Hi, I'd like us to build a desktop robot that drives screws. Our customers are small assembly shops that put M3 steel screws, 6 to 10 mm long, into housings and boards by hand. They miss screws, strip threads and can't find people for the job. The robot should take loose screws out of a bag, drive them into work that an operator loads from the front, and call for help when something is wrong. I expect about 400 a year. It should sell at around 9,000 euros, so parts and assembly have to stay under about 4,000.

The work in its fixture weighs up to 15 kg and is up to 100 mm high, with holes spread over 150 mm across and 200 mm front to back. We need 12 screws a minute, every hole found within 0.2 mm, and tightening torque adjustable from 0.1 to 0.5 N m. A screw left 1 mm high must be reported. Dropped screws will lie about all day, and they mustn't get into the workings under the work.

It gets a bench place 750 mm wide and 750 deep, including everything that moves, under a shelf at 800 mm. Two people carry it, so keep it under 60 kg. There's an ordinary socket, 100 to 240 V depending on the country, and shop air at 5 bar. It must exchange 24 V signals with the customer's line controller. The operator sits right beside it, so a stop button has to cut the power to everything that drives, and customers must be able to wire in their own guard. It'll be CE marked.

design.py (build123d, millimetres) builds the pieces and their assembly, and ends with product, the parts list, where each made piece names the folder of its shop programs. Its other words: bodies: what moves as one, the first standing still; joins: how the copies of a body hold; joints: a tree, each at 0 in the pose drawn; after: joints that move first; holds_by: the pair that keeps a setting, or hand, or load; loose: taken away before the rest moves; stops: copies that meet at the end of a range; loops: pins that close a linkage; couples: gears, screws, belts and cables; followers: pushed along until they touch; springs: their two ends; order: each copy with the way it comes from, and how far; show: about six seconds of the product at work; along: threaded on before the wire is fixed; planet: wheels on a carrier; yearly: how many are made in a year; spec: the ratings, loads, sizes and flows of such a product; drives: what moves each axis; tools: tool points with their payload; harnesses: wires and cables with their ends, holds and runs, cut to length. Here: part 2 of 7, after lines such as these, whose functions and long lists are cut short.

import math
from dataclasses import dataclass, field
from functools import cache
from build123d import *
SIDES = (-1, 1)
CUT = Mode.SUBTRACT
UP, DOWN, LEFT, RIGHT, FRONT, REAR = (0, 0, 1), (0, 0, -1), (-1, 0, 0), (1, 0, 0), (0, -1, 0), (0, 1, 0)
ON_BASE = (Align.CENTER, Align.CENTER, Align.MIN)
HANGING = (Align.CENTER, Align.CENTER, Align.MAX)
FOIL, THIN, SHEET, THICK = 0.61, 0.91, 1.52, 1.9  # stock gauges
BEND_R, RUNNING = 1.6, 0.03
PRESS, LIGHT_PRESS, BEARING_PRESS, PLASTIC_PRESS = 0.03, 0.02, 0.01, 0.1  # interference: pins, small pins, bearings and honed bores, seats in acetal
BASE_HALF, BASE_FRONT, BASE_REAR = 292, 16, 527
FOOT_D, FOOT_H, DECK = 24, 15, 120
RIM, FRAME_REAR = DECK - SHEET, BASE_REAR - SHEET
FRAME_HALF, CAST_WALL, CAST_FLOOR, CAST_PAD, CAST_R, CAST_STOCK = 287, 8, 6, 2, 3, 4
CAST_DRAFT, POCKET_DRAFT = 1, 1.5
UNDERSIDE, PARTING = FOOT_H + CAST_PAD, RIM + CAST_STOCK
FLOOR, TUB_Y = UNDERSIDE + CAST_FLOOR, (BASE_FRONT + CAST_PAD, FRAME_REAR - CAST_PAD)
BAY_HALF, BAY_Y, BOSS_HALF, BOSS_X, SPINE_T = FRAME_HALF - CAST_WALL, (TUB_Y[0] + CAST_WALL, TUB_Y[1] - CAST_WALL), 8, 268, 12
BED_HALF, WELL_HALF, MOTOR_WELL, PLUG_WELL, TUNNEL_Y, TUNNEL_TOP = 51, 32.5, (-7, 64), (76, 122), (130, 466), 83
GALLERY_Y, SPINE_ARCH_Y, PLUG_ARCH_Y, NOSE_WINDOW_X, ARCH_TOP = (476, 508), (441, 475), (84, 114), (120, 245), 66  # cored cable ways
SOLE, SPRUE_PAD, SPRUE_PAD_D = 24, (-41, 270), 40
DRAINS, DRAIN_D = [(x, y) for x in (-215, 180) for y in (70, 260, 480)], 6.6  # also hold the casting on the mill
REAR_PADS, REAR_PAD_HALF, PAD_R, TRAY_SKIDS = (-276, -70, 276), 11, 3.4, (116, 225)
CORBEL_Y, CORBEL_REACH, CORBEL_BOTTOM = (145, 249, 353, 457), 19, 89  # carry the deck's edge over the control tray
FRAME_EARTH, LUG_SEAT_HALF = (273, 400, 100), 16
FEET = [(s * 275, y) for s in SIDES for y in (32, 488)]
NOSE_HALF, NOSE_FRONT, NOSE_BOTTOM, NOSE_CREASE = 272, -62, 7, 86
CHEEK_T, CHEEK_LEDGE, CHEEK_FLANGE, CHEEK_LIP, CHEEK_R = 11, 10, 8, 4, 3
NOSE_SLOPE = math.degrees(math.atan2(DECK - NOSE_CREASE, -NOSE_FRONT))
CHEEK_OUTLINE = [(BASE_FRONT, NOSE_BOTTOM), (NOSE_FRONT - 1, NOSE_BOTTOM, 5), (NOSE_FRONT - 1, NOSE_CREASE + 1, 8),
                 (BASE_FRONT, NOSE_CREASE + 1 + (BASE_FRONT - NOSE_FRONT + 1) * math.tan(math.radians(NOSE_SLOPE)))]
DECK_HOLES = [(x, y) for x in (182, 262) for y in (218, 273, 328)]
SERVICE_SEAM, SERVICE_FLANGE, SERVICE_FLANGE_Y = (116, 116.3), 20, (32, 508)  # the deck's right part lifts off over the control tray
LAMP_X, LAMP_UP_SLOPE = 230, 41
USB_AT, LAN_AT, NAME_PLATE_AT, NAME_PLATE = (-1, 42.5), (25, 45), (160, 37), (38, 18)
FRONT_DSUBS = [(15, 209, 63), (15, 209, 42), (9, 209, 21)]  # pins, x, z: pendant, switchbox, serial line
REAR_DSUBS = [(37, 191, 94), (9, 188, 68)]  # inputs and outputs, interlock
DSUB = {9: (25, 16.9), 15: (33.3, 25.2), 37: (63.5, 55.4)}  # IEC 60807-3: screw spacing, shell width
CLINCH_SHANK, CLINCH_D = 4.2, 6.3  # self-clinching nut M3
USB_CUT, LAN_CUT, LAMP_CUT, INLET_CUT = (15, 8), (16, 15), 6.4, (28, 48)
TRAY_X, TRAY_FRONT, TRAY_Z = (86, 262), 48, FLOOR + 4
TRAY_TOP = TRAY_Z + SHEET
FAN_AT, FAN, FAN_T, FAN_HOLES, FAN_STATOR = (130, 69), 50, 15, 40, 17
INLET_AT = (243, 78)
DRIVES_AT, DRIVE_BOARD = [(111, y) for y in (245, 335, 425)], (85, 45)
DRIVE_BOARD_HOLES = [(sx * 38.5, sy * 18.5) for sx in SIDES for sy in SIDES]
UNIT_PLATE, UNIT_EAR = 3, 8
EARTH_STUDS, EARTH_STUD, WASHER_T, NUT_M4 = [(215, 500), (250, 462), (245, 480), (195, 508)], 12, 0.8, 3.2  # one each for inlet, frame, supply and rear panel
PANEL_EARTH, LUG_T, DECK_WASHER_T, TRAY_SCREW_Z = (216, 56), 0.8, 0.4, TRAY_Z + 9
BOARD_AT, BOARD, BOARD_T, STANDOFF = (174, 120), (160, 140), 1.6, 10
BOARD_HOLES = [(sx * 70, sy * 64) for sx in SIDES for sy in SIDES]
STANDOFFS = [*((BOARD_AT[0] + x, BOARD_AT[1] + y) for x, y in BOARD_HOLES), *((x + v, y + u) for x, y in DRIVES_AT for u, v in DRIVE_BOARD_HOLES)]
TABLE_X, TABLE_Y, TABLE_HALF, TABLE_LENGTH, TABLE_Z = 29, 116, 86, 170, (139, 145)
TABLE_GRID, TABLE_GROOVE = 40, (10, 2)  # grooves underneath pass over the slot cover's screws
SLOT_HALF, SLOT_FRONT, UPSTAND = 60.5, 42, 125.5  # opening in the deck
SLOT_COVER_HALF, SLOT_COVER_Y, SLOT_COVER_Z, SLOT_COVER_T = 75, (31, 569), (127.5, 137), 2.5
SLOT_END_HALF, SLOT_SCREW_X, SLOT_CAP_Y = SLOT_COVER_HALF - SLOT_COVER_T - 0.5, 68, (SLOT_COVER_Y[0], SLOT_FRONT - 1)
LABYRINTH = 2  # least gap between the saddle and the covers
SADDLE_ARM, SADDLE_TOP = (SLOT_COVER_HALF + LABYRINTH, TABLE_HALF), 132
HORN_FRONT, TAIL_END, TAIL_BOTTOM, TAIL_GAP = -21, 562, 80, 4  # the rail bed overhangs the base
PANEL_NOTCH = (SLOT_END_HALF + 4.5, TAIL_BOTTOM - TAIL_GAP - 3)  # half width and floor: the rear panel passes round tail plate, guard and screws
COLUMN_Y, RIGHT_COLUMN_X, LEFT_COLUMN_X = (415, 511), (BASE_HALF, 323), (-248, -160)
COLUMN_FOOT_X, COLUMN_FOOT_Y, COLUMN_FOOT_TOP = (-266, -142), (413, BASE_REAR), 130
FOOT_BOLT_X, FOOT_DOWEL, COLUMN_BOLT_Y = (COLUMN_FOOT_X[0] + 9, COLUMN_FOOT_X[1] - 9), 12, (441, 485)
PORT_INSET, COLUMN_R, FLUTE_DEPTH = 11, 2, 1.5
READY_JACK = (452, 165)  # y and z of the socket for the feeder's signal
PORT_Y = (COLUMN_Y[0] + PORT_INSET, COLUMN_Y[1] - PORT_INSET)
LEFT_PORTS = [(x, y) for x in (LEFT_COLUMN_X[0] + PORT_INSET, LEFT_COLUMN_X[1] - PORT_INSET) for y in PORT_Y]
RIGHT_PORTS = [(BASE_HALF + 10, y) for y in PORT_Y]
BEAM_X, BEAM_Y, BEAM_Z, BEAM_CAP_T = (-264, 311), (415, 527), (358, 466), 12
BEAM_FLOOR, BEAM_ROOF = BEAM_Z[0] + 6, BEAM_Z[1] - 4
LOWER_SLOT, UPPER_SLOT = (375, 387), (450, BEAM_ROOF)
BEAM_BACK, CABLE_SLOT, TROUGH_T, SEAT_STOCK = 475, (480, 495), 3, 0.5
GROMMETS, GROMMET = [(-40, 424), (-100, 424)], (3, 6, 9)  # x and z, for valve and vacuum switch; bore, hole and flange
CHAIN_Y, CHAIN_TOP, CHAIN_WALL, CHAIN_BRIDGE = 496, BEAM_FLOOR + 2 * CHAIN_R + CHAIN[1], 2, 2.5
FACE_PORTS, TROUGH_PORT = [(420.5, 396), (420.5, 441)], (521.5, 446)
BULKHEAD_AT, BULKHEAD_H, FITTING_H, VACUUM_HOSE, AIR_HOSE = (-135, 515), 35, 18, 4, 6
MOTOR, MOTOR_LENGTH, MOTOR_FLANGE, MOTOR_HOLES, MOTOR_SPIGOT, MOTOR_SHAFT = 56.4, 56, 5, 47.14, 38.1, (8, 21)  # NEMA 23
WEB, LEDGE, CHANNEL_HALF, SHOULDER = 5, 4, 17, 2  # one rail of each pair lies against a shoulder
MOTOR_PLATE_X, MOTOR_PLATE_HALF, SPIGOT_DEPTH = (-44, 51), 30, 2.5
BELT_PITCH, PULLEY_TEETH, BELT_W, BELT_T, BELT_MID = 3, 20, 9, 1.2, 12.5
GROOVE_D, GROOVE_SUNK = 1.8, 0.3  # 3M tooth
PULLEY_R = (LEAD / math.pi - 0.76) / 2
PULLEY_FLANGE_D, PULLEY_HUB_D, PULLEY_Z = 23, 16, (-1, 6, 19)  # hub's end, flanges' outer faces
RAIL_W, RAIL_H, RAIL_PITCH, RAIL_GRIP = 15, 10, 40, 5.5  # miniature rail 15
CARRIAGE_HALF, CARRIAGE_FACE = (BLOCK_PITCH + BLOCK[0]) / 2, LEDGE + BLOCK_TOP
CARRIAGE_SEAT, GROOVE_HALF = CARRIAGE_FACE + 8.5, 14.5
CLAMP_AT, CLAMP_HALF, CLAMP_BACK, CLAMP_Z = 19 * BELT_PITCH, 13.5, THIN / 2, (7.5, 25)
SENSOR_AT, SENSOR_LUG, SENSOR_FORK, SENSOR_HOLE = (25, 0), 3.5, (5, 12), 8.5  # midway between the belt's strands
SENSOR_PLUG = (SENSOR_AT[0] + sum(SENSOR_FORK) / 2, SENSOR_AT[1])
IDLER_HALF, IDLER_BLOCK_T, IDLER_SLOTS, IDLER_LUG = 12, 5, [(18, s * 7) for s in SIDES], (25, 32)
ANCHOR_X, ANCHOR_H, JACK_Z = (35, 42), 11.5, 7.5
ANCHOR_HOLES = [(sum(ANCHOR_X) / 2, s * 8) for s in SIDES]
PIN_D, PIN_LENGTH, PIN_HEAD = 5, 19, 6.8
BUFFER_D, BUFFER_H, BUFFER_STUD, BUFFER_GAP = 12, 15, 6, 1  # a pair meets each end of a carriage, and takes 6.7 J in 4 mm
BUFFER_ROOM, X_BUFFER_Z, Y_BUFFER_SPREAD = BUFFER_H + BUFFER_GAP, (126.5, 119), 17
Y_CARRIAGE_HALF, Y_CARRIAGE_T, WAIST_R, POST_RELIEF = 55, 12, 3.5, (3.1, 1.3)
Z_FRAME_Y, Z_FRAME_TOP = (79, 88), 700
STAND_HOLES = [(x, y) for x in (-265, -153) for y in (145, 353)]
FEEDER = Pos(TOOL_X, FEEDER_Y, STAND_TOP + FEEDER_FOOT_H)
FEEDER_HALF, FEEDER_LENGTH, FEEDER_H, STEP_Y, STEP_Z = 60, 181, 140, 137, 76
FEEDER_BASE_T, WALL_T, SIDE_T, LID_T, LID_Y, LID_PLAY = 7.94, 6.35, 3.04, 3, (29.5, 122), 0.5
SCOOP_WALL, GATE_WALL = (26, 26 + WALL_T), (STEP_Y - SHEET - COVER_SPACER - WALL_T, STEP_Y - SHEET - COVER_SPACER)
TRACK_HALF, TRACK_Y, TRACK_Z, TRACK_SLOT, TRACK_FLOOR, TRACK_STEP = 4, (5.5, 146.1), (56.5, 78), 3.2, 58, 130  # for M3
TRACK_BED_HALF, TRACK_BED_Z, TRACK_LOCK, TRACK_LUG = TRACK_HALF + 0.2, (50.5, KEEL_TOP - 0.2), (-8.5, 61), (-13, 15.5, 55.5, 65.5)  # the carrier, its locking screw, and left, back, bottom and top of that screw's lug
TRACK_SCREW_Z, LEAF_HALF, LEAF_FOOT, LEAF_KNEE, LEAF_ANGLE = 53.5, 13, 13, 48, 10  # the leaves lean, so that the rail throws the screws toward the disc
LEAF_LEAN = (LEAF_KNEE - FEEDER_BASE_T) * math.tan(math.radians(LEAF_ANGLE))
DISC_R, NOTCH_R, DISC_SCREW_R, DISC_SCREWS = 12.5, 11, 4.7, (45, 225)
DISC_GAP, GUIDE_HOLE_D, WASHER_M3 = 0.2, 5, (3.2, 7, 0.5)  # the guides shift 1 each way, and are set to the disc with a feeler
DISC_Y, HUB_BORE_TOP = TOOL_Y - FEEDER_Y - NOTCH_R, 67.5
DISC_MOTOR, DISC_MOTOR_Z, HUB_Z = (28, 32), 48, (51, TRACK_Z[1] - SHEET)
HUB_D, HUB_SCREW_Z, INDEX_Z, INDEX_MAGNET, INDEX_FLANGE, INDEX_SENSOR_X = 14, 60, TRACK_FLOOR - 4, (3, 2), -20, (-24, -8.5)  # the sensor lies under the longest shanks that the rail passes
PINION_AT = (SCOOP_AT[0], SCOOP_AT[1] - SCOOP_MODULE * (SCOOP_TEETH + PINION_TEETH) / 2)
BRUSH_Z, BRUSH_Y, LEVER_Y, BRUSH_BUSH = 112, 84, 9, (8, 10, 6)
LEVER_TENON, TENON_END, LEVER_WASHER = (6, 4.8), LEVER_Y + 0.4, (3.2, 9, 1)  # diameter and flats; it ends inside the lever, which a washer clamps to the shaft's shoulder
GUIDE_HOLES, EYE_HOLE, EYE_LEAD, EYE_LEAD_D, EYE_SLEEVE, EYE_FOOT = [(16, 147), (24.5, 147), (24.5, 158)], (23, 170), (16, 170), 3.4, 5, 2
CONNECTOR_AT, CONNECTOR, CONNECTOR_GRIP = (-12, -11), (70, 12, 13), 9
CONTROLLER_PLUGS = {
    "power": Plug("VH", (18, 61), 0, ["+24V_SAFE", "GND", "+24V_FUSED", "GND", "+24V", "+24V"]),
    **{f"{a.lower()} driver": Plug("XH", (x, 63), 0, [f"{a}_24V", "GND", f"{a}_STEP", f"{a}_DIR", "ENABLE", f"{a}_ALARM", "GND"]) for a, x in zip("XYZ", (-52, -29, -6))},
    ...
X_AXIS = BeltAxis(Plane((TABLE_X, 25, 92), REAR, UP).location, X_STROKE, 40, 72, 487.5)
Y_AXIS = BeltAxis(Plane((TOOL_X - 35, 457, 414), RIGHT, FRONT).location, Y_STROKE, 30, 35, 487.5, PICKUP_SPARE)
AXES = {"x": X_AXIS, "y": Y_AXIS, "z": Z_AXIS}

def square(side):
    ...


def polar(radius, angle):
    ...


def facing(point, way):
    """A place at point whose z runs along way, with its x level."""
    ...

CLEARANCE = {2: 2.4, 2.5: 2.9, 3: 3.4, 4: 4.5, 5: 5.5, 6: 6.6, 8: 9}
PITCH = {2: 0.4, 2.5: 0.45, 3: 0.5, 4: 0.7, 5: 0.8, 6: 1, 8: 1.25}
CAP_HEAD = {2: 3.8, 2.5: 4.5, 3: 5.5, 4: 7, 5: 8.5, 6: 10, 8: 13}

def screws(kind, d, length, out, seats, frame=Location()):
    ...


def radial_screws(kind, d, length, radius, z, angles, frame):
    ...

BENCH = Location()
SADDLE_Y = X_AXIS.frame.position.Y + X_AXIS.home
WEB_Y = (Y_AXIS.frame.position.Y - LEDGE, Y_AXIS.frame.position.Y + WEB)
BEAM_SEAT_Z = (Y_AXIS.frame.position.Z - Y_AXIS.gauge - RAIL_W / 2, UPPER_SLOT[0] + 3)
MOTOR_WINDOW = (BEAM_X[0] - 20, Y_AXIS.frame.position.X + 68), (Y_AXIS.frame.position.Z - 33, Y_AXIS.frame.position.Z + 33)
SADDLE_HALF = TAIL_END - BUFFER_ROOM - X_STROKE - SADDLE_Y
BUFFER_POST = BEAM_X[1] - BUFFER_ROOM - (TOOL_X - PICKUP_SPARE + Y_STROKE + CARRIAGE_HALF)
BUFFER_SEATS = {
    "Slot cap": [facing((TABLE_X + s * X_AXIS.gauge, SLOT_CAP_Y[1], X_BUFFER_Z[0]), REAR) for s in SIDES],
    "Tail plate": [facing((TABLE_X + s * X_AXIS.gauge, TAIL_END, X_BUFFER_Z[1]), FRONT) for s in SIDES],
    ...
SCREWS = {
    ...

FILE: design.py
    "scoop motor": screws("Flat", 3, 10, FRONT, [(PINION_AT[0] + s * 8.5, SCOOP_WALL[0], PINION_AT[1]) for s in SIDES], FEEDER),
    "lever": screws("Button", 3, 8, FRONT, [(0, LEVER_Y - LEVER_WASHER[2], BRUSH_Z)], FEEDER),
    "brush": screws("Cap", 3, 12, UP, [(0, BRUSH_Y + s * 15, BRUSH_Z + 3) for s in SIDES], FEEDER),
    "tall leaf": screws("Button", 3, 6, FRONT, [(0, TRACK_Y[0] - FOIL, TRACK_SCREW_Z)], FEEDER),
    "short leaf": screws("Button", 3, 6, REAR, [(0, TRACK_STEP + FOIL, TRACK_SCREW_Z)], FEEDER),
    "leaf feet": screws("Button", 3, 6, UP, [(s * 9, y + LEAF_LEAN, FEEDER_BASE_T + FOIL) for y in (TRACK_Y[0] + 7, TRACK_STEP + 8) for s in SIDES], FEEDER),
    "chute": screws("Wafer", 3, 6, LEFT, [(-TRACK_BED_HALF - FOIL, SCOOP_WALL[1] + y, TRACK_SCREW_Z) for y in (7, 21)], FEEDER),
    "vibrator": screws("Cap", 3, 8, RIGHT, [(TRACK_BED_HALF + 2, y, TRACK_SCREW_Z) for y in (16, 22)], FEEDER),
    "rail plate": screws("Button", 3, 6, FRONT, [(0, TRACK_Y[0] - SHEET, TRACK_LOCK[1])], FEEDER),
    "rail lock": screws("Button", 4, 10, FRONT, [(TRACK_LOCK[0], TRACK_Y[0] - SHEET, TRACK_LOCK[1])], FEEDER),  # reached through the window
    "gate": screws("Button", 3, 6, FRONT, [(s * 16, GATE_WALL[0] - THIN, TRACK_Z[1] + 24) for s in SIDES], FEEDER),  # beside the brush, reached with the lid off
    "hold down": screws("Button", 3, 6, REAR, [(s * 7, GATE_WALL[1] + THIN, TRACK_Z[1] + 16) for s in SIDES], FEEDER),  # reached through the step cover
    "disc motor": screws("Cap", 2.5, 4, UP, [(x, DISC_Y + y, DISC_MOTOR_Z + SHEET) for x, y in square(23)], FEEDER),
    "disc bracket": screws("Button", 3, 6, UP, [(33, DISC_Y + s * 8, FEEDER_BASE_T + SHEET) for s in SIDES], FEEDER),
    "hub": radial_screws("Set", 3, 5, HUB_D / 2, HUB_SCREW_Z, (0,), FEEDER * Pos(0, DISC_Y)),
    "disc": screws("Cap", 2, 8, UP, [(*polar(DISC_SCREW_R, a), TRACK_Z[1]) for a in DISC_SCREWS], FEEDER * Pos(0, DISC_Y)),
    "disc guides": screws("Button", 3, 6, UP, [(s * x, y, STEP_Z + SHEET + WASHER_M3[2]) for s in SIDES for x, y in GUIDE_HOLES], FEEDER),
    "eyes": screws("Button", 3, 8, UP, [(s * EYE_HOLE[0], EYE_HOLE[1], STEP_Z + SHEET + EYE_FOOT) for s in SIDES], FEEDER),
}
CLINCHED = {  # sheets with clinch nuts: the screws that end in them, and how far under their heads the nuts sit
    "Control tray": {"tray": 2 * SHEET, "relay": UNIT_PLATE + SHEET},
    "Head back": {"head back": Z_FRAME_Y[1] - Z_FRAME_Y[0] + SHEET},
    "Cable bracket": {"cable bracket": 2 * SHEET, "chain top": CHAIN_WALL + SHEET},
    "Feeder stand": {"end stop": SHEET + THICK, "side stop": SHEET + THICK, "connector": CONNECTOR_GRIP + THICK},
    "Socket cover": {"ground": SHEET},
    "Step cover": {"disc guides": WASHER_M3[2] + 2 * SHEET, "eyes": EYE_FOOT + 2 * SHEET},
    "Hopper": {"hopper": SIDE_T + SHEET},
}
CLINCH_NUTS = {
    "Service cover": [facing((x, y, RIM), DOWN) for x, y in DECK_HOLES],
    **{piece: [SCREWS[key].frame * p * facing((0, 0, -depth), DOWN) for key, depth in groups.items() for p in SCREWS[key].places] for piece, groups in CLINCHED.items()},
}
DOWEL, DOWEL_HOLE = (4, 10), 7  # pressed into the piece below, slipping into the piece above
DOWELS = {
    "right column": [facing((BASE_HALF, sum(COLUMN_Y) / 2, z), RIGHT) for z in (32, 105)],
    "column foot": [Pos(x, y - s * FOOT_DOWEL, RIM) for x, y, s in zip(FOOT_BOLT_X, PORT_Y, SIDES)],
    "beam left": [Pos(sum(LEFT_COLUMN_X) / 2, COLUMN_Y[0] + 8, BEAM_Z[0])],
    "beam right": [Pos(RIGHT_PORTS[0][0], COLUMN_Y[0] + 26, BEAM_Z[0])],  # in a slot along the beam
}


# ---- Features, used inside BuildPart
def block(xs, ys, zs, mode=Mode.ADD):
    with Locations((min(xs), min(ys), min(zs))):
        Box(*(abs(b - a) for a, b in (xs, ys, zs)), align=Align.MIN, mode=mode)


def about(middle, half):
    return middle - half, middle + half


def oblong(us, vs, radius=0):
    return [(us[0], vs[0], radius), (us[1], vs[0], radius), (us[1], vs[1], radius), (us[0], vs[1], radius)]


def across(axis, at):
    """The sketch plane across an axis. Its coordinates are y, z across X; x, z across Y; x, y across Z."""
    return {"X": Plane.YZ.offset(at), "Y": Plane.XZ.offset(-at), "Z": Plane.XY.offset(at)}[axis]


def outline(plane, corners):
    """A sketch through corners (u, v) or (u, v, radius)."""
    points = [c[:2] for c in corners]
    clockwise = sum(a[0] * b[1] - a[1] * b[0] for a, b in zip(points, points[1:] + points[:1])) < 0
    with BuildSketch(plane) as sketch:
        Polygon(*(points[::-1] if clockwise else points), align=None)
        for u, v, radius in (c for c in corners if len(c) > 2 and c[2]):
            fillet(sketch.vertices().sort_by_distance((u, v, 0))[0], radius)
    return sketch.sketch


def prism(axis, span, corners, mode=Mode.ADD, taper=0):
    way = Vector({"X": RIGHT, "Y": REAR, "Z": UP}[axis]) * math.copysign(1, span[1] - span[0])
    extrude(outline(across(axis, span[0]), corners), abs(span[1] - span[0]), dir=way, taper=taper, mode=mode)


def drafted(xs, ys, zs, radius, angle, mode=Mode.ADD, bosses=(), pads=(), edge=CAST_R):
    """A cast body or pocket with round corners that narrows by the draft angle from zs[0] to a rounded floor at zs[1]; a pocket leaves its bosses standing, a body carries its pads."""
    middle, lean = across("Z", sum(zs) / 2), abs(zs[1] - zs[0]) / 2 * math.tan(math.radians(angle))
    with BuildPart(mode=Mode.PRIVATE) as body:
        with BuildSketch(across("Z", zs[0])) as plan:
            for us, vs, grow, how in (*((*p, -lean, Mode.ADD) for p in ((xs, ys), *pads)), *((*b, lean, CUT) for b in bosses)):
                with Locations((sum(us) / 2, sum(vs) / 2)):
                    Rectangle(abs(us[1] - us[0]) + 2 * grow, abs(vs[1] - vs[0]) + 2 * grow, mode=how)
            fillet(plan.vertices(), radius)
        extrude(amount=zs[1] - zs[0])
        draft(body.faces().filter_by(Axis.Z, reverse=True), middle, math.copysign(angle, zs[1] - zs[0]))
        if edge:
            fillet(body.faces().sort_by(Axis.Z)[-(zs[1] > zs[0])].edges(), edge)
    add(body.part, mode=mode)


def arch(axis, span, width, top, haunch=0, blind=False):
    """A cored opening that stands on the casting's floor; a haunch braces its first corner, and a blind one is rounded where its span starts."""
    lean = round((top - FLOOR) * math.tan(math.radians(POCKET_DRAFT)), 1)
    first = [(width[0] + lean + haunch, top, 6), (width[0] + lean, top - haunch, 6)] if haunch else [(width[0] + lean, top, 6)]
    with BuildPart(mode=Mode.PRIVATE) as core:
        prism(axis, span, [(width[0], FLOOR, 4), (width[1], FLOOR, 4), (width[1] - lean, top, 6), *first])
        if blind:
            fillet(core.faces().sort_by(getattr(Axis, axis))[-(span[0] > span[1])].edges(), CAST_R)
    add(core.part, mode=CUT)


def rounds(axis, span, d, centres=((0, 0),), mode=Mode.ADD):
    way = {"X": RIGHT, "Y": REAR, "Z": UP}[axis]
    with Locations([facing(across(axis, min(span)).from_local_coords(c), way) for c in centres]):
        Cylinder(d / 2, abs(span[1] - span[0]), align=ON_BASE, mode=mode)


def bores(axis, span, d, centres=((0, 0),)):
    rounds(axis, span, d, centres, CUT)


def slots(axis, span, length, width, centres, angle=0):
    with BuildSketch(across(axis, sum(span) / 2)) as sketch:
        with Locations(list(centres)):
            SlotOverall(length, width, rotation=angle)
    extrude(sketch.sketch, abs(span[1] - span[0]) / 2, both=True, mode=CUT)


def hexagon(flats, zs, mode=Mode.ADD):
    prism("Z", zs, [polar(flats / math.sqrt(3), a) for a in range(0, 360, 60)], mode)


def turned(profile, mode=Mode.ADD):
    """A body of revolution about Z through corners (diameter, z) or (diameter, z, radius)."""
    revolve(outline(Plane.XZ, [(c[0] / 2, *c[1:]) for c in profile]), Axis.Z, mode=mode)


def folded(line, t, radius=BEND_R):
    """The section of a sheet that lies left of line, with that inside radius unless a corner gives its own."""
    ways = [(Vector(*b[:2]) - Vector(*a[:2])).normalized() for a, b in zip(line, line[1:])]
    near, far = [], []
    for corner, before, after in zip(line, ways[:1] + ways, ways + ways[-1:]):
        turn, inside = before.cross(after).Z, corner[2] if len(corner) > 2 else radius
        shift = Vector(UP).cross(before + after) * (t / (1 + before.dot(after)))
        radii = (0, 0) if abs(turn) < 1e-6 else (inside + t, inside) if turn > 0 else (inside, inside + t)
        near.append((corner[0], corner[1], radii[0]))
        far.append((corner[0] + shift.X, corner[1] + shift.Y, radii[1]))
    return near + far[::-1]


def gear(plane, module, teeth, backlash, tip=1.0, root=1.25):
    """A sketch of involute teeth at 20 degrees, with a tooth on its x axis."""
    pitch_r, angle = module * teeth / 2, math.radians(20)
    base_r, tip_r, root_r = pitch_r * math.cos(angle), pitch_r + tip * module, pitch_r - root * module

    def flank(r, side, tooth):
        roll = math.acos(min(base_r / r, 1))
        half = (math.pi * module / 2 - backlash) / (2 * pitch_r) + math.tan(angle) - angle - math.tan(roll) + roll
        return polar(r, 360 * tooth / teeth + side * math.degrees(half))

    start_r = max(base_r, root_r)
    with BuildSketch(plane) as sketch:
        with BuildLine():
            for k in range(teeth):
                for s in SIDES:
                    ThreePointArc(*(flank(r, s, k) for r in (start_r, (start_r + tip_r) / 2, tip_r)))
                    if root_r < base_r:
                        Line(flank(root_r, s, k), flank(base_r, s, k))
                ThreePointArc(flank(tip_r, -1, k), flank(tip_r, 0, k), flank(tip_r, 1, k))
                ThreePointArc(flank(root_r, 1, k), flank(root_r, 0, k + 0.5), flank(root_r, -1, k + 1))
        make_face()
    return sketch.sketch


def tapped(*names, frame=None, past=3):
    """Threads for these screws, so many pitches past their tips. frame: the piece's, if it isn't the screws'."""
    for group in (SCREWS[n] for n in names):
        with Locations(group.seen_from(frame)):
            Cylinder(group.d / 2, group.length + past * PITCH[group.d], align=HANGING, mode=CUT)


def cleared(*names, frame=None, sunk=0):
    """Clearance holes for these screws, with their countersinks, or counterbores up to sunk above the seat."""
    for group in (SCREWS[n] for n in names):
        with Locations(group.seen_from(frame)):
            Cylinder(CLEARANCE[group.d] / 2, group.length, align=HANGING, mode=CUT)
            if group.kind == "Flat":
                Cone(group.d / 2, 1.12 * group.d, 0.62 * group.d, align=HANGING, mode=CUT)
            if sunk:
                Cylinder((CAP_HEAD[group.d] + 1) / 2, sunk, align=ON_BASE, mode=CUT)


def clinched(piece, frame=BENCH, thickness=SHEET):
    """Holes for this sheet's clinch nuts. frame: the piece's."""
    with Locations([frame.inverse() * p for p in CLINCH_NUTS[piece]]):
        Cylinder(CLINCH_SHANK / 2, thickness, align=HANGING, mode=CUT)


def dowelled(name, pressed):
    """Reamed holes for these dowels."""
    with Locations(DOWELS[name]):
        Cylinder((DOWEL[0] + (-LIGHT_PRESS if pressed else LIGHT_PRESS)) / 2, 2 * DOWEL_HOLE, mode=CUT)


def axis_bed(name, frame):
    """Tapped holes for an axis's rails and idler."""
    tapped(f"{name} rails", f"{name} idler", f"{name} anchor", frame=frame)


def buffer_threads(seats, depth=BUFFER_STUD + 2.5):
    """M4 for the studs of the buffers that stand here."""
    with Locations(seats):
        Cylinder(2, depth, align=HANGING, mode=CUT)


def motor_seat(name, frame):
    """NEMA 23 mount behind a web: spigot recess, opening for the pulley and four M4; and the home sensor's screw and plug."""
    with Locations(frame.inverse() * AXES[name].frame * Pos(0, 0, -WEB)):
        Cylinder(MOTOR_SPIGOT / 2 + 0.05, SPIGOT_DEPTH, align=ON_BASE, mode=CUT)
        Cylinder(PULLEY_FLANGE_D / 2 + 1, WEB, align=ON_BASE, mode=CUT)
        with Locations(SENSOR_PLUG):
            Cylinder(SENSOR_HOLE / 2, WEB, align=ON_BASE, mode=CUT)
    tapped(f"{name} motor", f"{name} sensor", frame=frame)


def carriage_seat(name, frame, length):
    """The belt's groove in a carriage, and the counterbored holes for its blocks and belt clamp."""
    with Locations(frame.inverse() * AXES[name].frame * Pos(AXES[name].home, 0, CLAMP_Z[1])):
        Box(length, 2 * GROOVE_HALF, CLAMP_Z[1] - CARRIAGE_FACE, align=HANGING, mode=CUT)
    cleared(f"{name} blocks", f"{name} clamp", frame=frame, sunk=16)


def d_shape(width, height, at=(0, 0), radius=2):
    lean = height * math.tan(math.radians(10))
    return [(at[0] + s * (width / 2 - inset), at[1] + v * height / 2, radius) for s, v, inset in ((-1, -1, lean), (1, -1, lean), (1, 1, 0), (-1, 1, 0))]


def dsub_cutouts(span, sockets):
    for pins, x, z in sockets:
        prism("Y", span, d_shape(DSUB[pins][1] + 2.4, 10.4, (x, z)), CUT)
        bores("Y", span, CLEARANCE[3], [(x + s * DSUB[pins][0] / 2, z) for s in SIDES])


def cutout(axis, span, at, size):
    prism(axis, span, oblong(about(at[0], size[0] / 2), about(at[1], size[1] / 2)), CUT)


# ---- Base
LAMP = Pos(LAMP_X, NOSE_FRONT, NOSE_CREASE) * Rot(NOSE_SLOPE, 0, 0) * Pos(0, LAMP_UP_SLOPE, 0)


BED_X, WELL_X, RAIL_SEAT = about(TABLE_X, BED_HALF), about(TABLE_X, WELL_HALF), X_AXIS.frame.position.Z + LEDGE
MOTOR_SHELF = RAIL_SEAT - LEDGE - WEB
ARCHES = {  # axis, span, width, top, haunch
    "tray": ("Y", (BAY_Y[1] - 6, BASE_REAR), (TRAY_X[0] - 1.5, TRAY_X[1] + 1.5), RIM - 10, 26),
    "nose": ("Y", (BASE_FRONT, BAY_Y[0] + 8), NOSE_WINDOW_X, 95),
    "gallery": ("X", about(TABLE_X, BED_HALF + 8), GALLERY_Y, TAIL_BOTTOM),
    "spine": ("X", about(FOOT_BOLT_X[1], 12), SPINE_ARCH_Y, ARCH_TOP),
    "motor": ("Y", (MOTOR_WELL[1] - 8, PLUG_WELL[0] + 8), about(TABLE_X, 16), ARCH_TOP),
    "plug": ("X", (WELL_X[1] - 8, BED_X[1] + 8), PLUG_ARCH_Y, ARCH_TOP),
}


@cache
def base_outside():
    """The base as its pattern forms it: the tub with its sole, a horn for the table's motor, a tail for the idler, and pads with stock"""
    deep, reach = (PARTING, UNDERSIDE), CAST_STOCK + 1
    pads = [*((about(s * (NOSE_HALF - 2), 10), (BASE_FRONT - reach, BAY_Y[0])) for s in SIDES),  # cheeks
            *((about(x, REAR_PAD_HALF), (BAY_Y[1], FRAME_REAR + reach)) for x in REAR_PADS),  # rear panel
            ((BAY_HALF, BASE_HALF + reach), COLUMN_Y)]  # right column
    with BuildPart() as part:
        drafted(about(0, FRAME_HALF), TUB_Y, (PARTING, FOOT_H - CAST_STOCK), PAD_R, CAST_DRAFT, pads=pads, edge=2)
        drafted(about(0, FRAME_HALF - SOLE), (TUB_Y[0] + SOLE, TUB_Y[1] - SOLE), (FOOT_H - CAST_STOCK, UNDERSIDE), 10, 10, CUT, edge=2)
        with Locations((*SPRUE_PAD, UNDERSIDE)):
            Cone(SPRUE_PAD_D / 2 - 1, SPRUE_PAD_D / 2, CAST_PAD + CAST_STOCK, align=HANGING)
        fillet(part.edges(Select.LAST).group_by(Axis.Z)[-1], CAST_R)
        horn = (about(TABLE_X, WELL_HALF + CAST_WALL), (HORN_FRONT, BAY_Y[0] + 10), deep)
        tail = (BED_X, (BAY_Y[1] - 10, TAIL_END + CAST_STOCK), (PARTING, TAIL_BOTTOM))
        for overhang, wall in zip((horn, tail), TUB_Y):
            drafted(*overhang, 6, CAST_DRAFT, edge=2)
            fillet(part.edges(Select.LAST).filter_by_position(Axis.Y, *about(wall, CAST_R)).filter_by_position(Axis.X, *overhang[0]), CAST_R)
        drafted(about(TABLE_X, BED_HALF - 6), TUNNEL_Y, (UNDERSIDE, TUNNEL_TOP), 8, POCKET_DRAFT, CUT)  # hollow under the rail bed
    return part.part


@cache
def base_casting():
    """As cast, with what the core forms: ribbed bays, the rail bed with its corbels, wells for the table's motor and its plug, and the cable ways"""
    ribs = [about(y, CAST_WALL / 2) for y in sorted({y for _, y in STAND_HOLES})]
    spine = about(FOOT_BOLT_X[1], SPINE_T / 2)
    bays = [((-BAY_HALF, BED_X[0]), (BAY_Y[0], ribs[0][0])), ((-BAY_HALF, BED_X[0]), (ribs[0][1], ribs[1][0])), ((-BAY_HALF, spine[0]), (ribs[1][1], BAY_Y[1])),
            ((spine[1], BED_X[0]), (ribs[1][1], BAY_Y[1])), ((BED_X[1], BAY_HALF), BAY_Y), (WELL_X, MOTOR_WELL), (WELL_X, PLUG_WELL)]
    bosses = [*(((math.copysign(BOSS_X, x), math.copysign(FRAME_HALF, x)), about(y, BOSS_HALF)) for x, y in FEET),
              *(((BOSS_X, FRAME_HALF), about(y, BOSS_HALF)) for y in (FRAME_EARTH[1], *COLUMN_BOLT_Y)),
              *(((-FRAME_HALF, FOOT_BOLT_X[0] + BOSS_HALF), (y - BOSS_HALF, y + FOOT_DOWEL + 6)) for y in PORT_Y),
              *(((TABLE_X + s * (WELL_HALF + CAST_WALL), TABLE_X + s * (SLOT_SCREW_X + BOSS_HALF)), (TUB_Y[0], SLOT_FRONT + 2)) for s in SIDES)]
    with BuildPart() as part:
        add(base_outside())
        for xs, ys in bays:
            drafted(xs, ys, (PARTING, FLOOR), 5, POCKET_DRAFT, CUT, bosses)
        for y in CORBEL_Y:
            drafted((BED_X[1] - CAST_WALL, BED_X[1] + CORBEL_REACH), about(y, CAST_WALL / 2), (PARTING, CORBEL_BOTTOM), PAD_R, CAST_DRAFT, edge=2)
            fillet(part.edges(Select.LAST).filter_by_position(Axis.X, *about(BED_X[1], CAST_R)).filter_by_position(Axis.Y, *about(y, CAST_WALL)), CAST_R)
        for x in TRAY_SKIDS:
            drafted(about(x, 3), (PLUG_WELL[1], TUNNEL_Y[1]), (FLOOR, TRAY_Z), 2, 5, edge=0)
            fillet(part.edges(Select.LAST).group_by(Axis.Z)[0], CAST_R)
        drafted(about(TABLE_X, SLOT_HALF - 1 - CAST_STOCK), (HORN_FRONT - 20, TAIL_END + 20), (PARTING, RAIL_SEAT + CAST_STOCK + 1), 6, POCKET_DRAFT, CUT)
        drafted(about(TABLE_X, SLOT_HALF), (HORN_FRONT - 20, TUB_Y[0] - 1), (PARTING, MOTOR_SHELF + CAST_STOCK), 6, POCKET_DRAFT, CUT)
        drafted(about(TABLE_X, WELL_HALF - 1), (TUNNEL_Y[0], GALLERY_Y[1] - 10), (PARTING, TUNNEL_TOP + CAST_WALL - 1), 8, POCKET_DRAFT, CUT)
        for opening in ARCHES.values():
            arch(*opening)
        for s in SIDES:  # even out the walls under the rails
            arch("X", (TABLE_X + s * (WELL_HALF + 5), TABLE_X + s * (BED_HALF + 8)), (SLOT_FRONT + 12, PLUG_WELL[1]), TUNNEL_TOP, blind=True)
    return part.part


def make_base_frame():
    wide, long, high = about(0, 2 * BASE_HALF), (HORN_FRONT - 20, TAIL_END + 20), (0, PARTING)
    with BuildPart() as part:
        add(base_casting())
        # rim, sole and the pads of column, cheeks, rear panel and tail
        block(wide, long, (RIM, PARTING), CUT)
        block(wide, long, (0, FOOT_H), CUT)
        block((BASE_HALF, wide[1]), long, high, CUT)
        for xs in ((wide[0], BED_X[0] - 10), (BED_X[1] + 10, wide[1])):
            block(xs, (long[0], BASE_FRONT), high, CUT)
            block(xs, (FRAME_REAR, long[1]), high, CUT)
        block(wide, (TAIL_END, long[1]), high, CUT)
        # seats of the rails with their shoulder, the motor plate, the idler and the earth lug
        block(about(TABLE_X, SLOT_HALF - 1), long, (RAIL_SEAT + SHOULDER, RIM), CUT)
        block((TABLE_X - X_AXIS.gauge - RAIL_W / 2, TABLE_X + SLOT_HALF - 1), long, (RAIL_SEAT, RIM), CUT)
        block(about(TABLE_X, MOTOR_PLATE_HALF + 1), (long[0], sum(PLUG_WELL) / 2), (MOTOR_SHELF, RIM), CUT)
        block(about(TABLE_X, CHANNEL_HALF), (GALLERY_Y[0], TAIL_END), (RAIL_SEAT - LEDGE, RIM), CUT)
        prism("Z", (FRAME_EARTH[2], RIM), oblong((BOSS_X - 20, BAY_HALF + 1), about(FRAME_EARTH[1], LUG_SEAT_HALF), 8), CUT)
        bores("Z", (FOOT_H, FOOT_H + 11), 6, FEET)
        bores("Z", (UNDERSIDE, FLOOR), DRAIN_D, DRAINS)
        axis_bed("x", BENCH)
        tapped("motor plate", "left cheek", "right cheek", "deck", "deck strip", "service", "service front", "rear panel", "tail", "slot front", "right column", "column foot", "stand", "frame earth", frame=BENCH)
        dowelled("right column", True)
        dowelled("column foot", True)
    return part.part


def make_deck_cover():
    """Its openings run out to the rear: with feeder, nose and slot cover off, it slides forward from under saddle and bridge."""
    with BuildPart() as part:
        prism("Y", (BASE_FRONT, BASE_REAR), folded([(SERVICE_SEAM[0], DECK), (-BASE_HALF, DECK), (-BASE_HALF, FOOT_H)], SHEET, 3))
        block((0.2 - NOSE_HALF, SERVICE_SEAM[0]), (0, BASE_FRONT), (RIM, DECK))
        root = SLOT_HALF + 4
        prism("Z", (RIM, DECK), oblong(about(TABLE_X, root), (SLOT_CAP_Y[1], BASE_REAR + 10), 3), CUT)
        upstand = folded([(SLOT_HALF, UPSTAND), (SLOT_HALF, RIM), (root, RIM)], SHEET)
        for s in SIDES:
            prism("Y", (SLOT_FRONT + 4, BASE_REAR), [(TABLE_X + s * x, z, r) for x, z, r in upstand])
        prism("Z", (RIM, DECK), oblong((COLUMN_FOOT_X[0] - 0.5, COLUMN_FOOT_X[1] + 0.5), (COLUMN_FOOT_Y[0] - 0.5, BASE_REAR + 10), 4), CUT)
        cleared("deck", "deck strip", "stand", "slot front")
    return part.part


def make_service_cover():
    """Lifts off on four screws, with table and feeder in place, and opens the fuses and every plug that ties the tray to the machine"""
    seam, (front, rear) = SERVICE_SEAM[1], SERVICE_FLANGE_Y
    root = seam + SHEET + BEND_R
    with BuildPart() as part:
        prism("Y", (BASE_FRONT, BASE_REAR), folded([(BASE_HALF, FOOT_H), (BASE_HALF, DECK), (seam, DECK)], SHEET, 3))
        block((seam, NOSE_HALF - 0.2), (0, BASE_FRONT), (RIM, DECK))
        block((seam, root + 0.5), (front - 2, rear + 2), (RIM, DECK), CUT)
        prism("Y", SERVICE_FLANGE_Y, folded([(root + 0.5, DECK), (seam, DECK), (seam, DECK - SERVICE_FLANGE)], SHEET))
        block((BASE_HALF - 6, BASE_HALF), (COLUMN_Y[0] - 0.5, BASE_REAR), (FOOT_H, DECK), CUT)
        clinched("Service cover")
        cleared("service", "service front")
    return part.part


def make_front_panel():
    tuck = -SHEET / math.tan(math.radians(NOSE_SLOPE))
    face = (NOSE_FRONT, NOSE_FRONT + SHEET)
    line = [(BASE_FRONT - 2, RIM), (tuck, RIM), (NOSE_FRONT, NOSE_CREASE), (NOSE_FRONT, NOSE_BOTTOM), (BASE_FRONT - 2, NOSE_BOTTOM)]
    with BuildPart() as part:
        prism("X", about(0, NOSE_HALF - 0.2), folded(line, SHEET))
        dsub_cutouts(face, FRONT_DSUBS)
        cutout("Y", face, USB_AT, USB_CUT)
        cutout("Y", face, LAN_AT, LAN_CUT)
        with Locations(LAMP):
            Cylinder(LAMP_CUT / 2, SHEET, align=HANGING, mode=CUT)
        slots("Z", (NOSE_BOTTOM, NOSE_BOTTOM + SHEET), 36, 4, [(x, -22) for x in range(100, 250, 10)], 90)  # air inlet
        cleared("front panel")
    return part.part

@cache
def make_right_cheek():
    ledge, outer = (NOSE_HALF - CHEEK_LEDGE, NOSE_HALF), NOSE_HALF + CHEEK_T
    low, flange = NOSE_BOTTOM + SHEET, BASE_FRONT - CHEEK_FLANGE
    with BuildPart() as part:
        prism("X", (NOSE_HALF, outer), CHEEK_OUTLINE)
        fillet(part.faces().sort_by(Axis.X)[-1].edges().filter_by(lambda e: e.center().Y < BASE_FRONT - 1), CHEEK_R)
        block((NOSE_HALF, outer), (NOSE_FRONT, BASE_FRONT), (DECK, CHEEK_OUTLINE[-1][1]), CUT)
        prism("Y", (BASE_FRONT - CHEEK_LIP, BASE_FRONT), [(NOSE_HALF, FOOT_H), (BASE_HALF, FOOT_H), (BASE_HALF, DECK, CHEEK_LIP), (NOSE_HALF, DECK)])
        prism("X", ledge, [(NOSE_FRONT + 6, low), (BASE_FRONT, low), (BASE_FRONT, RIM - 4), (flange, RIM - 4), (flange, low + 12, 8.5), (NOSE_FRONT + 6, low + 12)])
        cleared("right cheek")
        tapped("front panel")
    return part.part


def make_left_cheek():
    with BuildPart() as part:
        add(make_right_cheek())
        mirror(about=Plane.YZ, mode=Mode.REPLACE)
    return part.part


def make_name_plate():
    with BuildPart() as part:
        prism("Z", (0, FOIL), oblong(about(0, NAME_PLATE[0] / 2), about(0, NAME_PLATE[1] / 2), 1.5))
    return part.part


def make_rear_panel():
    """Carries mains inlet, fan and sockets, and pulls the tray out with it"""
    face = (FRAME_REAR, BASE_REAR)
    with BuildPart() as part:
        prism("Y", face, oblong(about(0, BASE_HALF - 2), (FOOT_H, RIM - 0.3), 3))
        prism("Y", face, oblong(about(TABLE_X, PANEL_NOTCH[0]), (PANEL_NOTCH[1], DECK + 10), 3), CUT)
        dsub_cutouts(face, REAR_DSUBS)
        cutout("Y", face, INLET_AT, INLET_CUT)
        for rise, length in ((3.5, 46), (10.5, 42), (17.5, 28)):
            slots("Y", face, length, 4, [(FAN_AT[0], FAN_AT[1] + s * rise) for s in SIDES])
        bores("Y", face, 4 - PRESS, [PANEL_EARTH])
        cleared("rear panel", "tray", "fan")
    return part.part


def make_control_tray():
    with BuildPart() as part:
        prism("X", TRAY_X, folded([(TRAY_FRONT, TRAY_Z), (FRAME_REAR, TRAY_Z), (FRAME_REAR, TRAY_Z + 15)], SHEET))
        bores("Z", (TRAY_Z, TRAY_TOP), CLINCH_SHANK, STANDOFFS)
        bores("Z", (TRAY_Z, TRAY_TOP), 4 - PRESS, EARTH_STUDS)
        clinched("Control tray")
        cleared("supply")
    return part.part


def bare_board(size, holes, pegs=()):
    with BuildPart() as part:
        Box(*size, BOARD_T, align=ON_BASE)
        bores("Z", (0, BOARD_T), 3.2, [*holes, *pegs])
    return part.part


def make_controller_board():
    x, y = CONTROLLER_PLUGS["lan"].at
    return bare_board(BOARD, BOARD_HOLES, [(x + s * 5.7, y - 2) for s in SIDES])  # pegs of the RJ45 jack


def make_drive_board():
    return bare_board(DRIVE_BOARD, DRIVE_BOARD_HOLES)


# ---- Table
def make_motor_plate():
    with BuildPart() as part:
        prism("Z", (-WEB, 0), oblong(MOTOR_PLATE_X, about(0, MOTOR_PLATE_HALF), 4))
        motor_seat("x", X_AXIS.frame)
        cleared("motor plate")
    return part.part


def make_saddle():
    """Its wings wind over the deck's upstands and under the slot cover's skirts"""
    low, high, wing = X_AXIS.frame.position.Z + CARRIAGE_FACE, SLOT_COVER_Z[1] - SLOT_COVER_T - LABYRINTH, (DECK + LABYRINTH, SLOT_COVER_Z[0] - LABYRINTH)
    body, neck = SLOT_HALF - 2.5, (SLOT_HALF + 4.5, SLOT_COVER_HALF - SLOT_COVER_T - LABYRINTH)
    half = [(body, low), (body, UPSTAND + LABYRINTH), (neck[0], UPSTAND + LABYRINTH), (neck[0], wing[0]), (SADDLE_ARM[1], wing[0]),
            (SADDLE_ARM[1], SADDLE_TOP), (SADDLE_ARM[0], SADDLE_TOP), (SADDLE_ARM[0], wing[1]), (neck[1], wing[1]), (neck[1], high)]
    with BuildPart() as part:
        prism("Y", about(SADDLE_Y, SADDLE_HALF), [(TABLE_X + x, z) for x, z in half] + [(TABLE_X - x, z) for x, z in half[::-1]])
        carriage_seat("x", BENCH, 2 * CARRIAGE_HALF)
        for s in SIDES:  # the front buffers reach in here
            prism("Z", (low, high), oblong(about(TABLE_X + s * X_AXIS.gauge, BUFFER_D / 2 + 1.5), (SLOT_CAP_Y[0], SLOT_CAP_Y[1] + BUFFER_ROOM), 3.2), CUT)
        tapped("table", past=8)
    return part.part


def make_table():
    ys = about(TABLE_Y, TABLE_LENGTH / 2)
    with BuildPart() as part:
        prism("Z", (SADDLE_TOP, TABLE_Z[1]), oblong(about(TABLE_X, TABLE_HALF), ys, 2))
        block(about(TABLE_X, SADDLE_ARM[0]), ys, (SADDLE_TOP, TABLE_Z[0]), CUT)
        for s in SIDES:
            block(about(TABLE_X + s * SLOT_SCREW_X, TABLE_GROOVE[0] / 2), ys, (TABLE_Z[0], TABLE_Z[0] + TABLE_GROOVE[1]), CUT)
        with Locations((TABLE_X, TABLE_Y, TABLE_Z[1])), GridLocations(TABLE_GRID, TABLE_GRID, 4, 4):
            Hole(2)  # M4 for the fixture
        cleared("table")
    return part.part


def make_slot_cover():
    (left, right), (low, high) = about(TABLE_X, SLOT_COVER_HALF), SLOT_COVER_Z
    with BuildPart() as part:
        prism("Y", SLOT_COVER_Y, folded([(right, low), (right, high), (left, high), (left, low)], SLOT_COVER_T, 0.5))
        cleared("slot front", "slot rear")
    return part.part


def make_slot_cap():
    """Closes the slot cover's front end, and carries it and the table's front buffers. Its lugs fill the gap before the deck's upstands."""
    with BuildPart() as part:
        block(about(TABLE_X, SLOT_COVER_HALF), SLOT_CAP_Y, (DECK, SLOT_COVER_Z[0] - 0.3))
        block(about(TABLE_X, SLOT_END_HALF), SLOT_CAP_Y, (DECK, SLOT_COVER_Z[1] - SLOT_COVER_T))
        for s in SIDES:
            block((TABLE_X + s * SLOT_HALF, TABLE_X + s * (SLOT_HALF + 2.5)), (SLOT_CAP_Y[0], SLOT_FRONT + 3.5), (DECK, UPSTAND))
        cleared("slot front")
        buffer_threads(BUFFER_SEATS["Slot cap"], SLOT_CAP_Y[1] - SLOT_CAP_Y[0])
    return part.part


def make_tail_plate():
    """Closes the slot cover's rear end, and carries it and the table's rear buffers"""
    (left, right), bottom, top = about(TABLE_X, SLOT_END_HALF), TAIL_BOTTOM - TAIL_GAP, SLOT_COVER_Z[1] - SLOT_COVER_T
    with BuildPart() as part:
        prism("Y", (TAIL_END, SLOT_COVER_Y[1]), [(left, bottom, 3), (right, bottom, 3), (right, top), (left, top)])
        cleared("tail")
        tapped("slot rear", "tail guard", frame=BENCH)
        buffer_threads(BUFFER_SEATS["Tail plate"], SLOT_COVER_Y[1] - TAIL_END)
    return part.part


def make_tail_guard():
    """Keeps fingers from the rail bed's overhang"""
    (left, right), bottom = about(TABLE_X, SLOT_END_HALF + SHEET), TAIL_BOTTOM - TAIL_GAP - SHEET
    with BuildPart() as part:
        prism("Y", (BASE_REAR + 0.5, SLOT_COVER_Y[1]), folded([(left, DECK), (left, bottom), (right, bottom), (right, DECK)], SHEET))
        cleared("tail guard", frame=BENCH)
    return part.part


# ---- Belt drive, the same on each axis
def make_idler_block():
    with BuildPart() as part:
        prism("Z", (0, IDLER_BLOCK_T), [(-8, -IDLER_HALF, 4), (IDLER_LUG[1], -IDLER_HALF), (IDLER_LUG[1], IDLER_HALF), (-8, IDLER_HALF, 4)])
        block(IDLER_LUG, about(0, IDLER_HALF), (0, ANCHOR_H))
        rounds("Z", (0, PULLEY_Z[1]), PIN_HEAD)
        bores("Z", (0, PULLEY_Z[1]), PIN_D - PRESS)
        slots("Z", (0, IDLER_BLOCK_T), CLEARANCE[4] + 5, CLEARANCE[4], IDLER_SLOTS)
        bores("X", IDLER_LUG, 4, [(0, JACK_Z)])
    return part.part


def make_idler_pin():
    with BuildPart() as part:
        turned([(0, 0), (PIN_D - 0.4, 0), (PIN_D, 0.6), (PIN_D, PIN_LENGTH), (PIN_HEAD, PIN_LENGTH), (PIN_HEAD, PIN_LENGTH + 1.5), (0, PIN_LENGTH + 1.5)])
    return part.part


def make_jack_anchor():
    with BuildPart() as part:
        block(ANCHOR_X, about(0, IDLER_HALF), (0, ANCHOR_H))
        bores("Z", (0, ANCHOR_H), CLEARANCE[3], ANCHOR_HOLES)
        bores("X", ANCHOR_X, CLEARANCE[4], [(0, JACK_Z)])
    return part.part


def make_belt_clamp():
    heel = BELT_MID + BELT_W / 2 + 0.5
    with BuildPart() as part:
        block(about(0, CLAMP_HALF), (CLAMP_BACK, PULLEY_R), CLAMP_Z)
        block(about(0, CLAMP_HALF), (PULLEY_R, PULLEY_R + BELT_T), (heel + 1, CLAMP_Z[1]))
        slots("Y", (PULLEY_R - BELT_T, PULLEY_R), 2 * (heel - CLAMP_Z[0]) + GROOVE_D, GROOVE_D, [(k * BELT_PITCH, CLAMP_Z[0]) for k in range(-4, 5)], 90)  # for the belt's teeth
        tapped("x clamp", "x clamp plate", "x flag")
    return part.part


def make_clamp_plate():
    with BuildPart() as part:
        prism("Y", (PULLEY_R + BELT_T, PULLEY_R + BELT_T + THICK), oblong(about(0, CLAMP_HALF), (CLAMP_Z[0], CLAMP_Z[1] - 0.3), 1))
        cleared("x clamp plate")
    return part.part


def make_home_flag():
    with BuildPart() as part:
        prism("Y", (CLAMP_BACK - THIN, CLAMP_BACK), oblong((SENSOR_AT[0] + 8 - CLAMP_AT, 3), (8, 16), 1))
        cleared("x flag")
    return part.part


# ---- Bridge
def make_right_column():
    with BuildPart() as part:
        prism("Z", (FOOT_H, BEAM_Z[0]), oblong(RIGHT_COLUMN_X, COLUMN_Y, COLUMN_R))
        cleared("right column", sunk=9)
        tapped("beam")
        dowelled("right column", False)
        dowelled("beam right", True)
    return part.part


def make_left_column():
    """Hollow extrusion with four screw ports, a rib for the beam's dowel and a shallow flute in each side."""
    (x0, x1), (y0, y1), zs = LEFT_COLUMN_X, COLUMN_Y, (COLUMN_FOOT_TOP, BEAM_Z[0])
    wall, boss, flute = 7, PORT_INSET + 7, 22
    middle = ((x0 + x1) / 2, (y0 + y1) / 2)
    a, b = (x1 - x0) / 2, (y1 - y0) / 2
    quarter = [(a - wall, b - boss, 2), (a - boss, b - boss, 6), (a - boss, b - wall, 2)]
    void = [(middle[0] + sx * x, middle[1] + sy * y, r) for sx, sy in ((1, 1), (-1, 1), (-1, -1), (1, -1)) for x, y, r in quarter[::sx * sy]]
    with BuildPart() as part:
        prism("Z", zs, oblong(LEFT_COLUMN_X, COLUMN_Y, 3))
        prism("Z", zs, void, CUT)
        prism("Z", zs, oblong(about(middle[0], wall), (y0 + 1, y0 + 2 * wall + 1), 4))
        for x in LEFT_COLUMN_X:
            prism("Z", zs, oblong(about(x, FLUTE_DEPTH), about(middle[1], flute), 1), CUT)
        bores("X", (x0, x0 + wall), 6, [READY_JACK])  # M6 x 0.5
        bores("Z", zs, 5, LEFT_PORTS)
        tapped("left column", "beam")
        dowelled("beam left", True)
    return part.part


def make_column_foot():
    zs = (RIM, COLUMN_FOOT_TOP)
    with BuildPart() as part:
        prism("Z", zs, oblong(COLUMN_FOOT_X, COLUMN_FOOT_Y, 4))
        prism("Z", zs, oblong(about(sum(LEFT_COLUMN_X) / 2, 22), about(sum(COLUMN_Y) / 2, 38), 9), CUT)
        cleared("left column")
        cleared("column foot", sunk=7)
        dowelled("column foot", False)
    return part.part


def beam_profile():
    """Extrusion: rail chamber open to the front with stock on its seats, closed box, and the floor of the cable trough."""
    (front, rear), (bottom, top), motor = BEAM_Y, BEAM_Z, Y_AXIS.frame.position
    channel, kerb, seat = about(motor.Z, CHANNEL_HALF), (rear - TROUGH_T - 7, rear - TROUGH_T), WEB_Y[0] - SEAT_STOCK
    section = [(front, bottom, 2), (kerb[1], bottom, 0.5), (kerb[1], bottom + 18, 1), (kerb[0], bottom + 18, 1), (kerb[0], BEAM_FLOOR, 2),
               (CABLE_SLOT[0], BEAM_FLOOR, 2), (CABLE_SLOT[0], top, 1), (front, top, 2), (front, BEAM_ROOF, 0.5), (seat, BEAM_ROOF, 1),
               (seat, channel[1], 0.5), (motor.Y - SEAT_STOCK, channel[1], 0.5), (motor.Y - SEAT_STOCK, channel[0], 0.5), (seat, channel[0], 0.5),
               (seat, BEAM_SEAT_Z[0] + SEAT_STOCK, 0.5), (WEB_Y[0] - SHOULDER, BEAM_SEAT_Z[0] + SEAT_STOCK, 0.5), (WEB_Y[0] - SHOULDER, BEAM_FLOOR, 1),
               (front + 3.5, BEAM_FLOOR, 0.5), (front + 3.5, LOWER_SLOT[0], 0.5), (front, LOWER_SLOT[0], 0.5)]
    with BuildPart() as part:
        prism("X", BEAM_X, section)
        prism("X", BEAM_X, oblong((WEB_Y[1], BEAM_BACK), (BEAM_FLOOR, BEAM_ROOF - 1), 2), CUT)
    return part.part


def make_beam():
    motor = Y_AXIS.frame.position
    with BuildPart() as part:
        add(beam_profile())
        block(BEAM_X, (BEAM_Y[0], WEB_Y[0]), BEAM_SEAT_Z, CUT)  # rail seats and shoulder
        block(BEAM_X, (BEAM_Y[0], motor.Y), about(motor.Z, CHANNEL_HALF), CUT)
        prism("Y", (BEAM_BACK - 2, CABLE_SLOT[0] + 2), oblong(*MOTOR_WINDOW, 9), CUT)
        prism("Z", (BEAM_Z[0], BEAM_FLOOR), oblong(about(sum(LEFT_COLUMN_X) / 2, 23), (CABLE_SLOT[0] + 2.5, PORT_Y[1] + 3), 6), CUT)  # cable way
        axis_bed("y", BENCH)
        motor_seat("y", BENCH)
        cleared("beam")
        dowelled("beam left", False)
        slots("Z", (BEAM_Z[0], BEAM_FLOOR), DOWEL[0] + 3, DOWEL[0] + LIGHT_PRESS, [tuple(p.position)[:2] for p in DOWELS["beam right"]])
        tapped("left beam cap", "right beam cap", "left web", "right web", "chain foot", frame=BENCH)
        tapped("trough", past=5)
    return part.part


def make_face_cover():
    """Slightly crowned strip between the beam's two slots, with two screw ports behind it."""
    front, low, high = BEAM_Y[0], LOWER_SLOT[1], UPPER_SLOT[0]
    with BuildPart() as part:
        with BuildSketch(across("X", BEAM_X[0])):
            with BuildLine():
                ThreePointArc((front + 1, low), (front, (low + high) / 2), (front + 1, high))
                Polyline((front + 1, high), (front + 3.5, high), (front + 3.5, low), (front + 1, low))
            make_face()
            with Locations(FACE_PORTS):
                Circle(3.5)
        extrude(amount=BEAM_X[1] - BEAM_X[0])
        tapped("left beam cap", "right beam cap")
    return part.part


def make_trough_cover():
    with BuildPart() as part:
        prism("X", BEAM_X, folded([(BEAM_Y[1], BEAM_Z[0]), (BEAM_Y[1], BEAM_Z[1]), (CABLE_SLOT[1], BEAM_Z[1])], TROUGH_T, 0.5))
        rounds("X", BEAM_X, 7, [TROUGH_PORT])
        bores("Z", (BEAM_Z[1] - TROUGH_T, BEAM_Z[1]), 12.2, [BULKHEAD_AT])
        bores("Y", (BEAM_Y[1] - TROUGH_T, BEAM_Y[1]), GROMMET[1], GROMMETS)
        tapped("left beam cap", "right beam cap")
        cleared("trough", "ejector")
    return part.part


def beam_cap(xs, side, seats):
    with BuildPart() as part:
        prism("X", xs, oblong(BEAM_Y, BEAM_Z, 2))
        cleared(f"{side} beam cap", f"{side} web")
        buffer_threads(seats)
    return part.part


def make_left_beam_cap():
    return beam_cap((BEAM_X[0] - BEAM_CAP_T, BEAM_X[0]), "left", BUFFER_SEATS["Left beam cap"])


def make_right_beam_cap():
    return beam_cap((BEAM_X[1], BEAM_X[1] + BEAM_CAP_T), "right", [p * Pos(0, 0, -BUFFER_POST) for p in BUFFER_SEATS["Buffer post"]])


def make_buffer_post():
    """Holds a buffer out from the right beam cap to the end of the head's stroke"""
    tip, floor, (neck, relief) = -BUFFER_POST - BUFFER_STUD, -BUFFER_STUD - 2, POST_RELIEF
    with BuildPart() as part:
        turned([(0, tip), (3.2, tip), (4, tip + 0.4), (4, -BUFFER_POST - relief), (neck, -BUFFER_POST - relief), (neck, -BUFFER_POST),
                (BUFFER_D, -BUFFER_POST), (BUFFER_D, 0), (4, 0), (4, floor), (0, floor)])
    return part.part
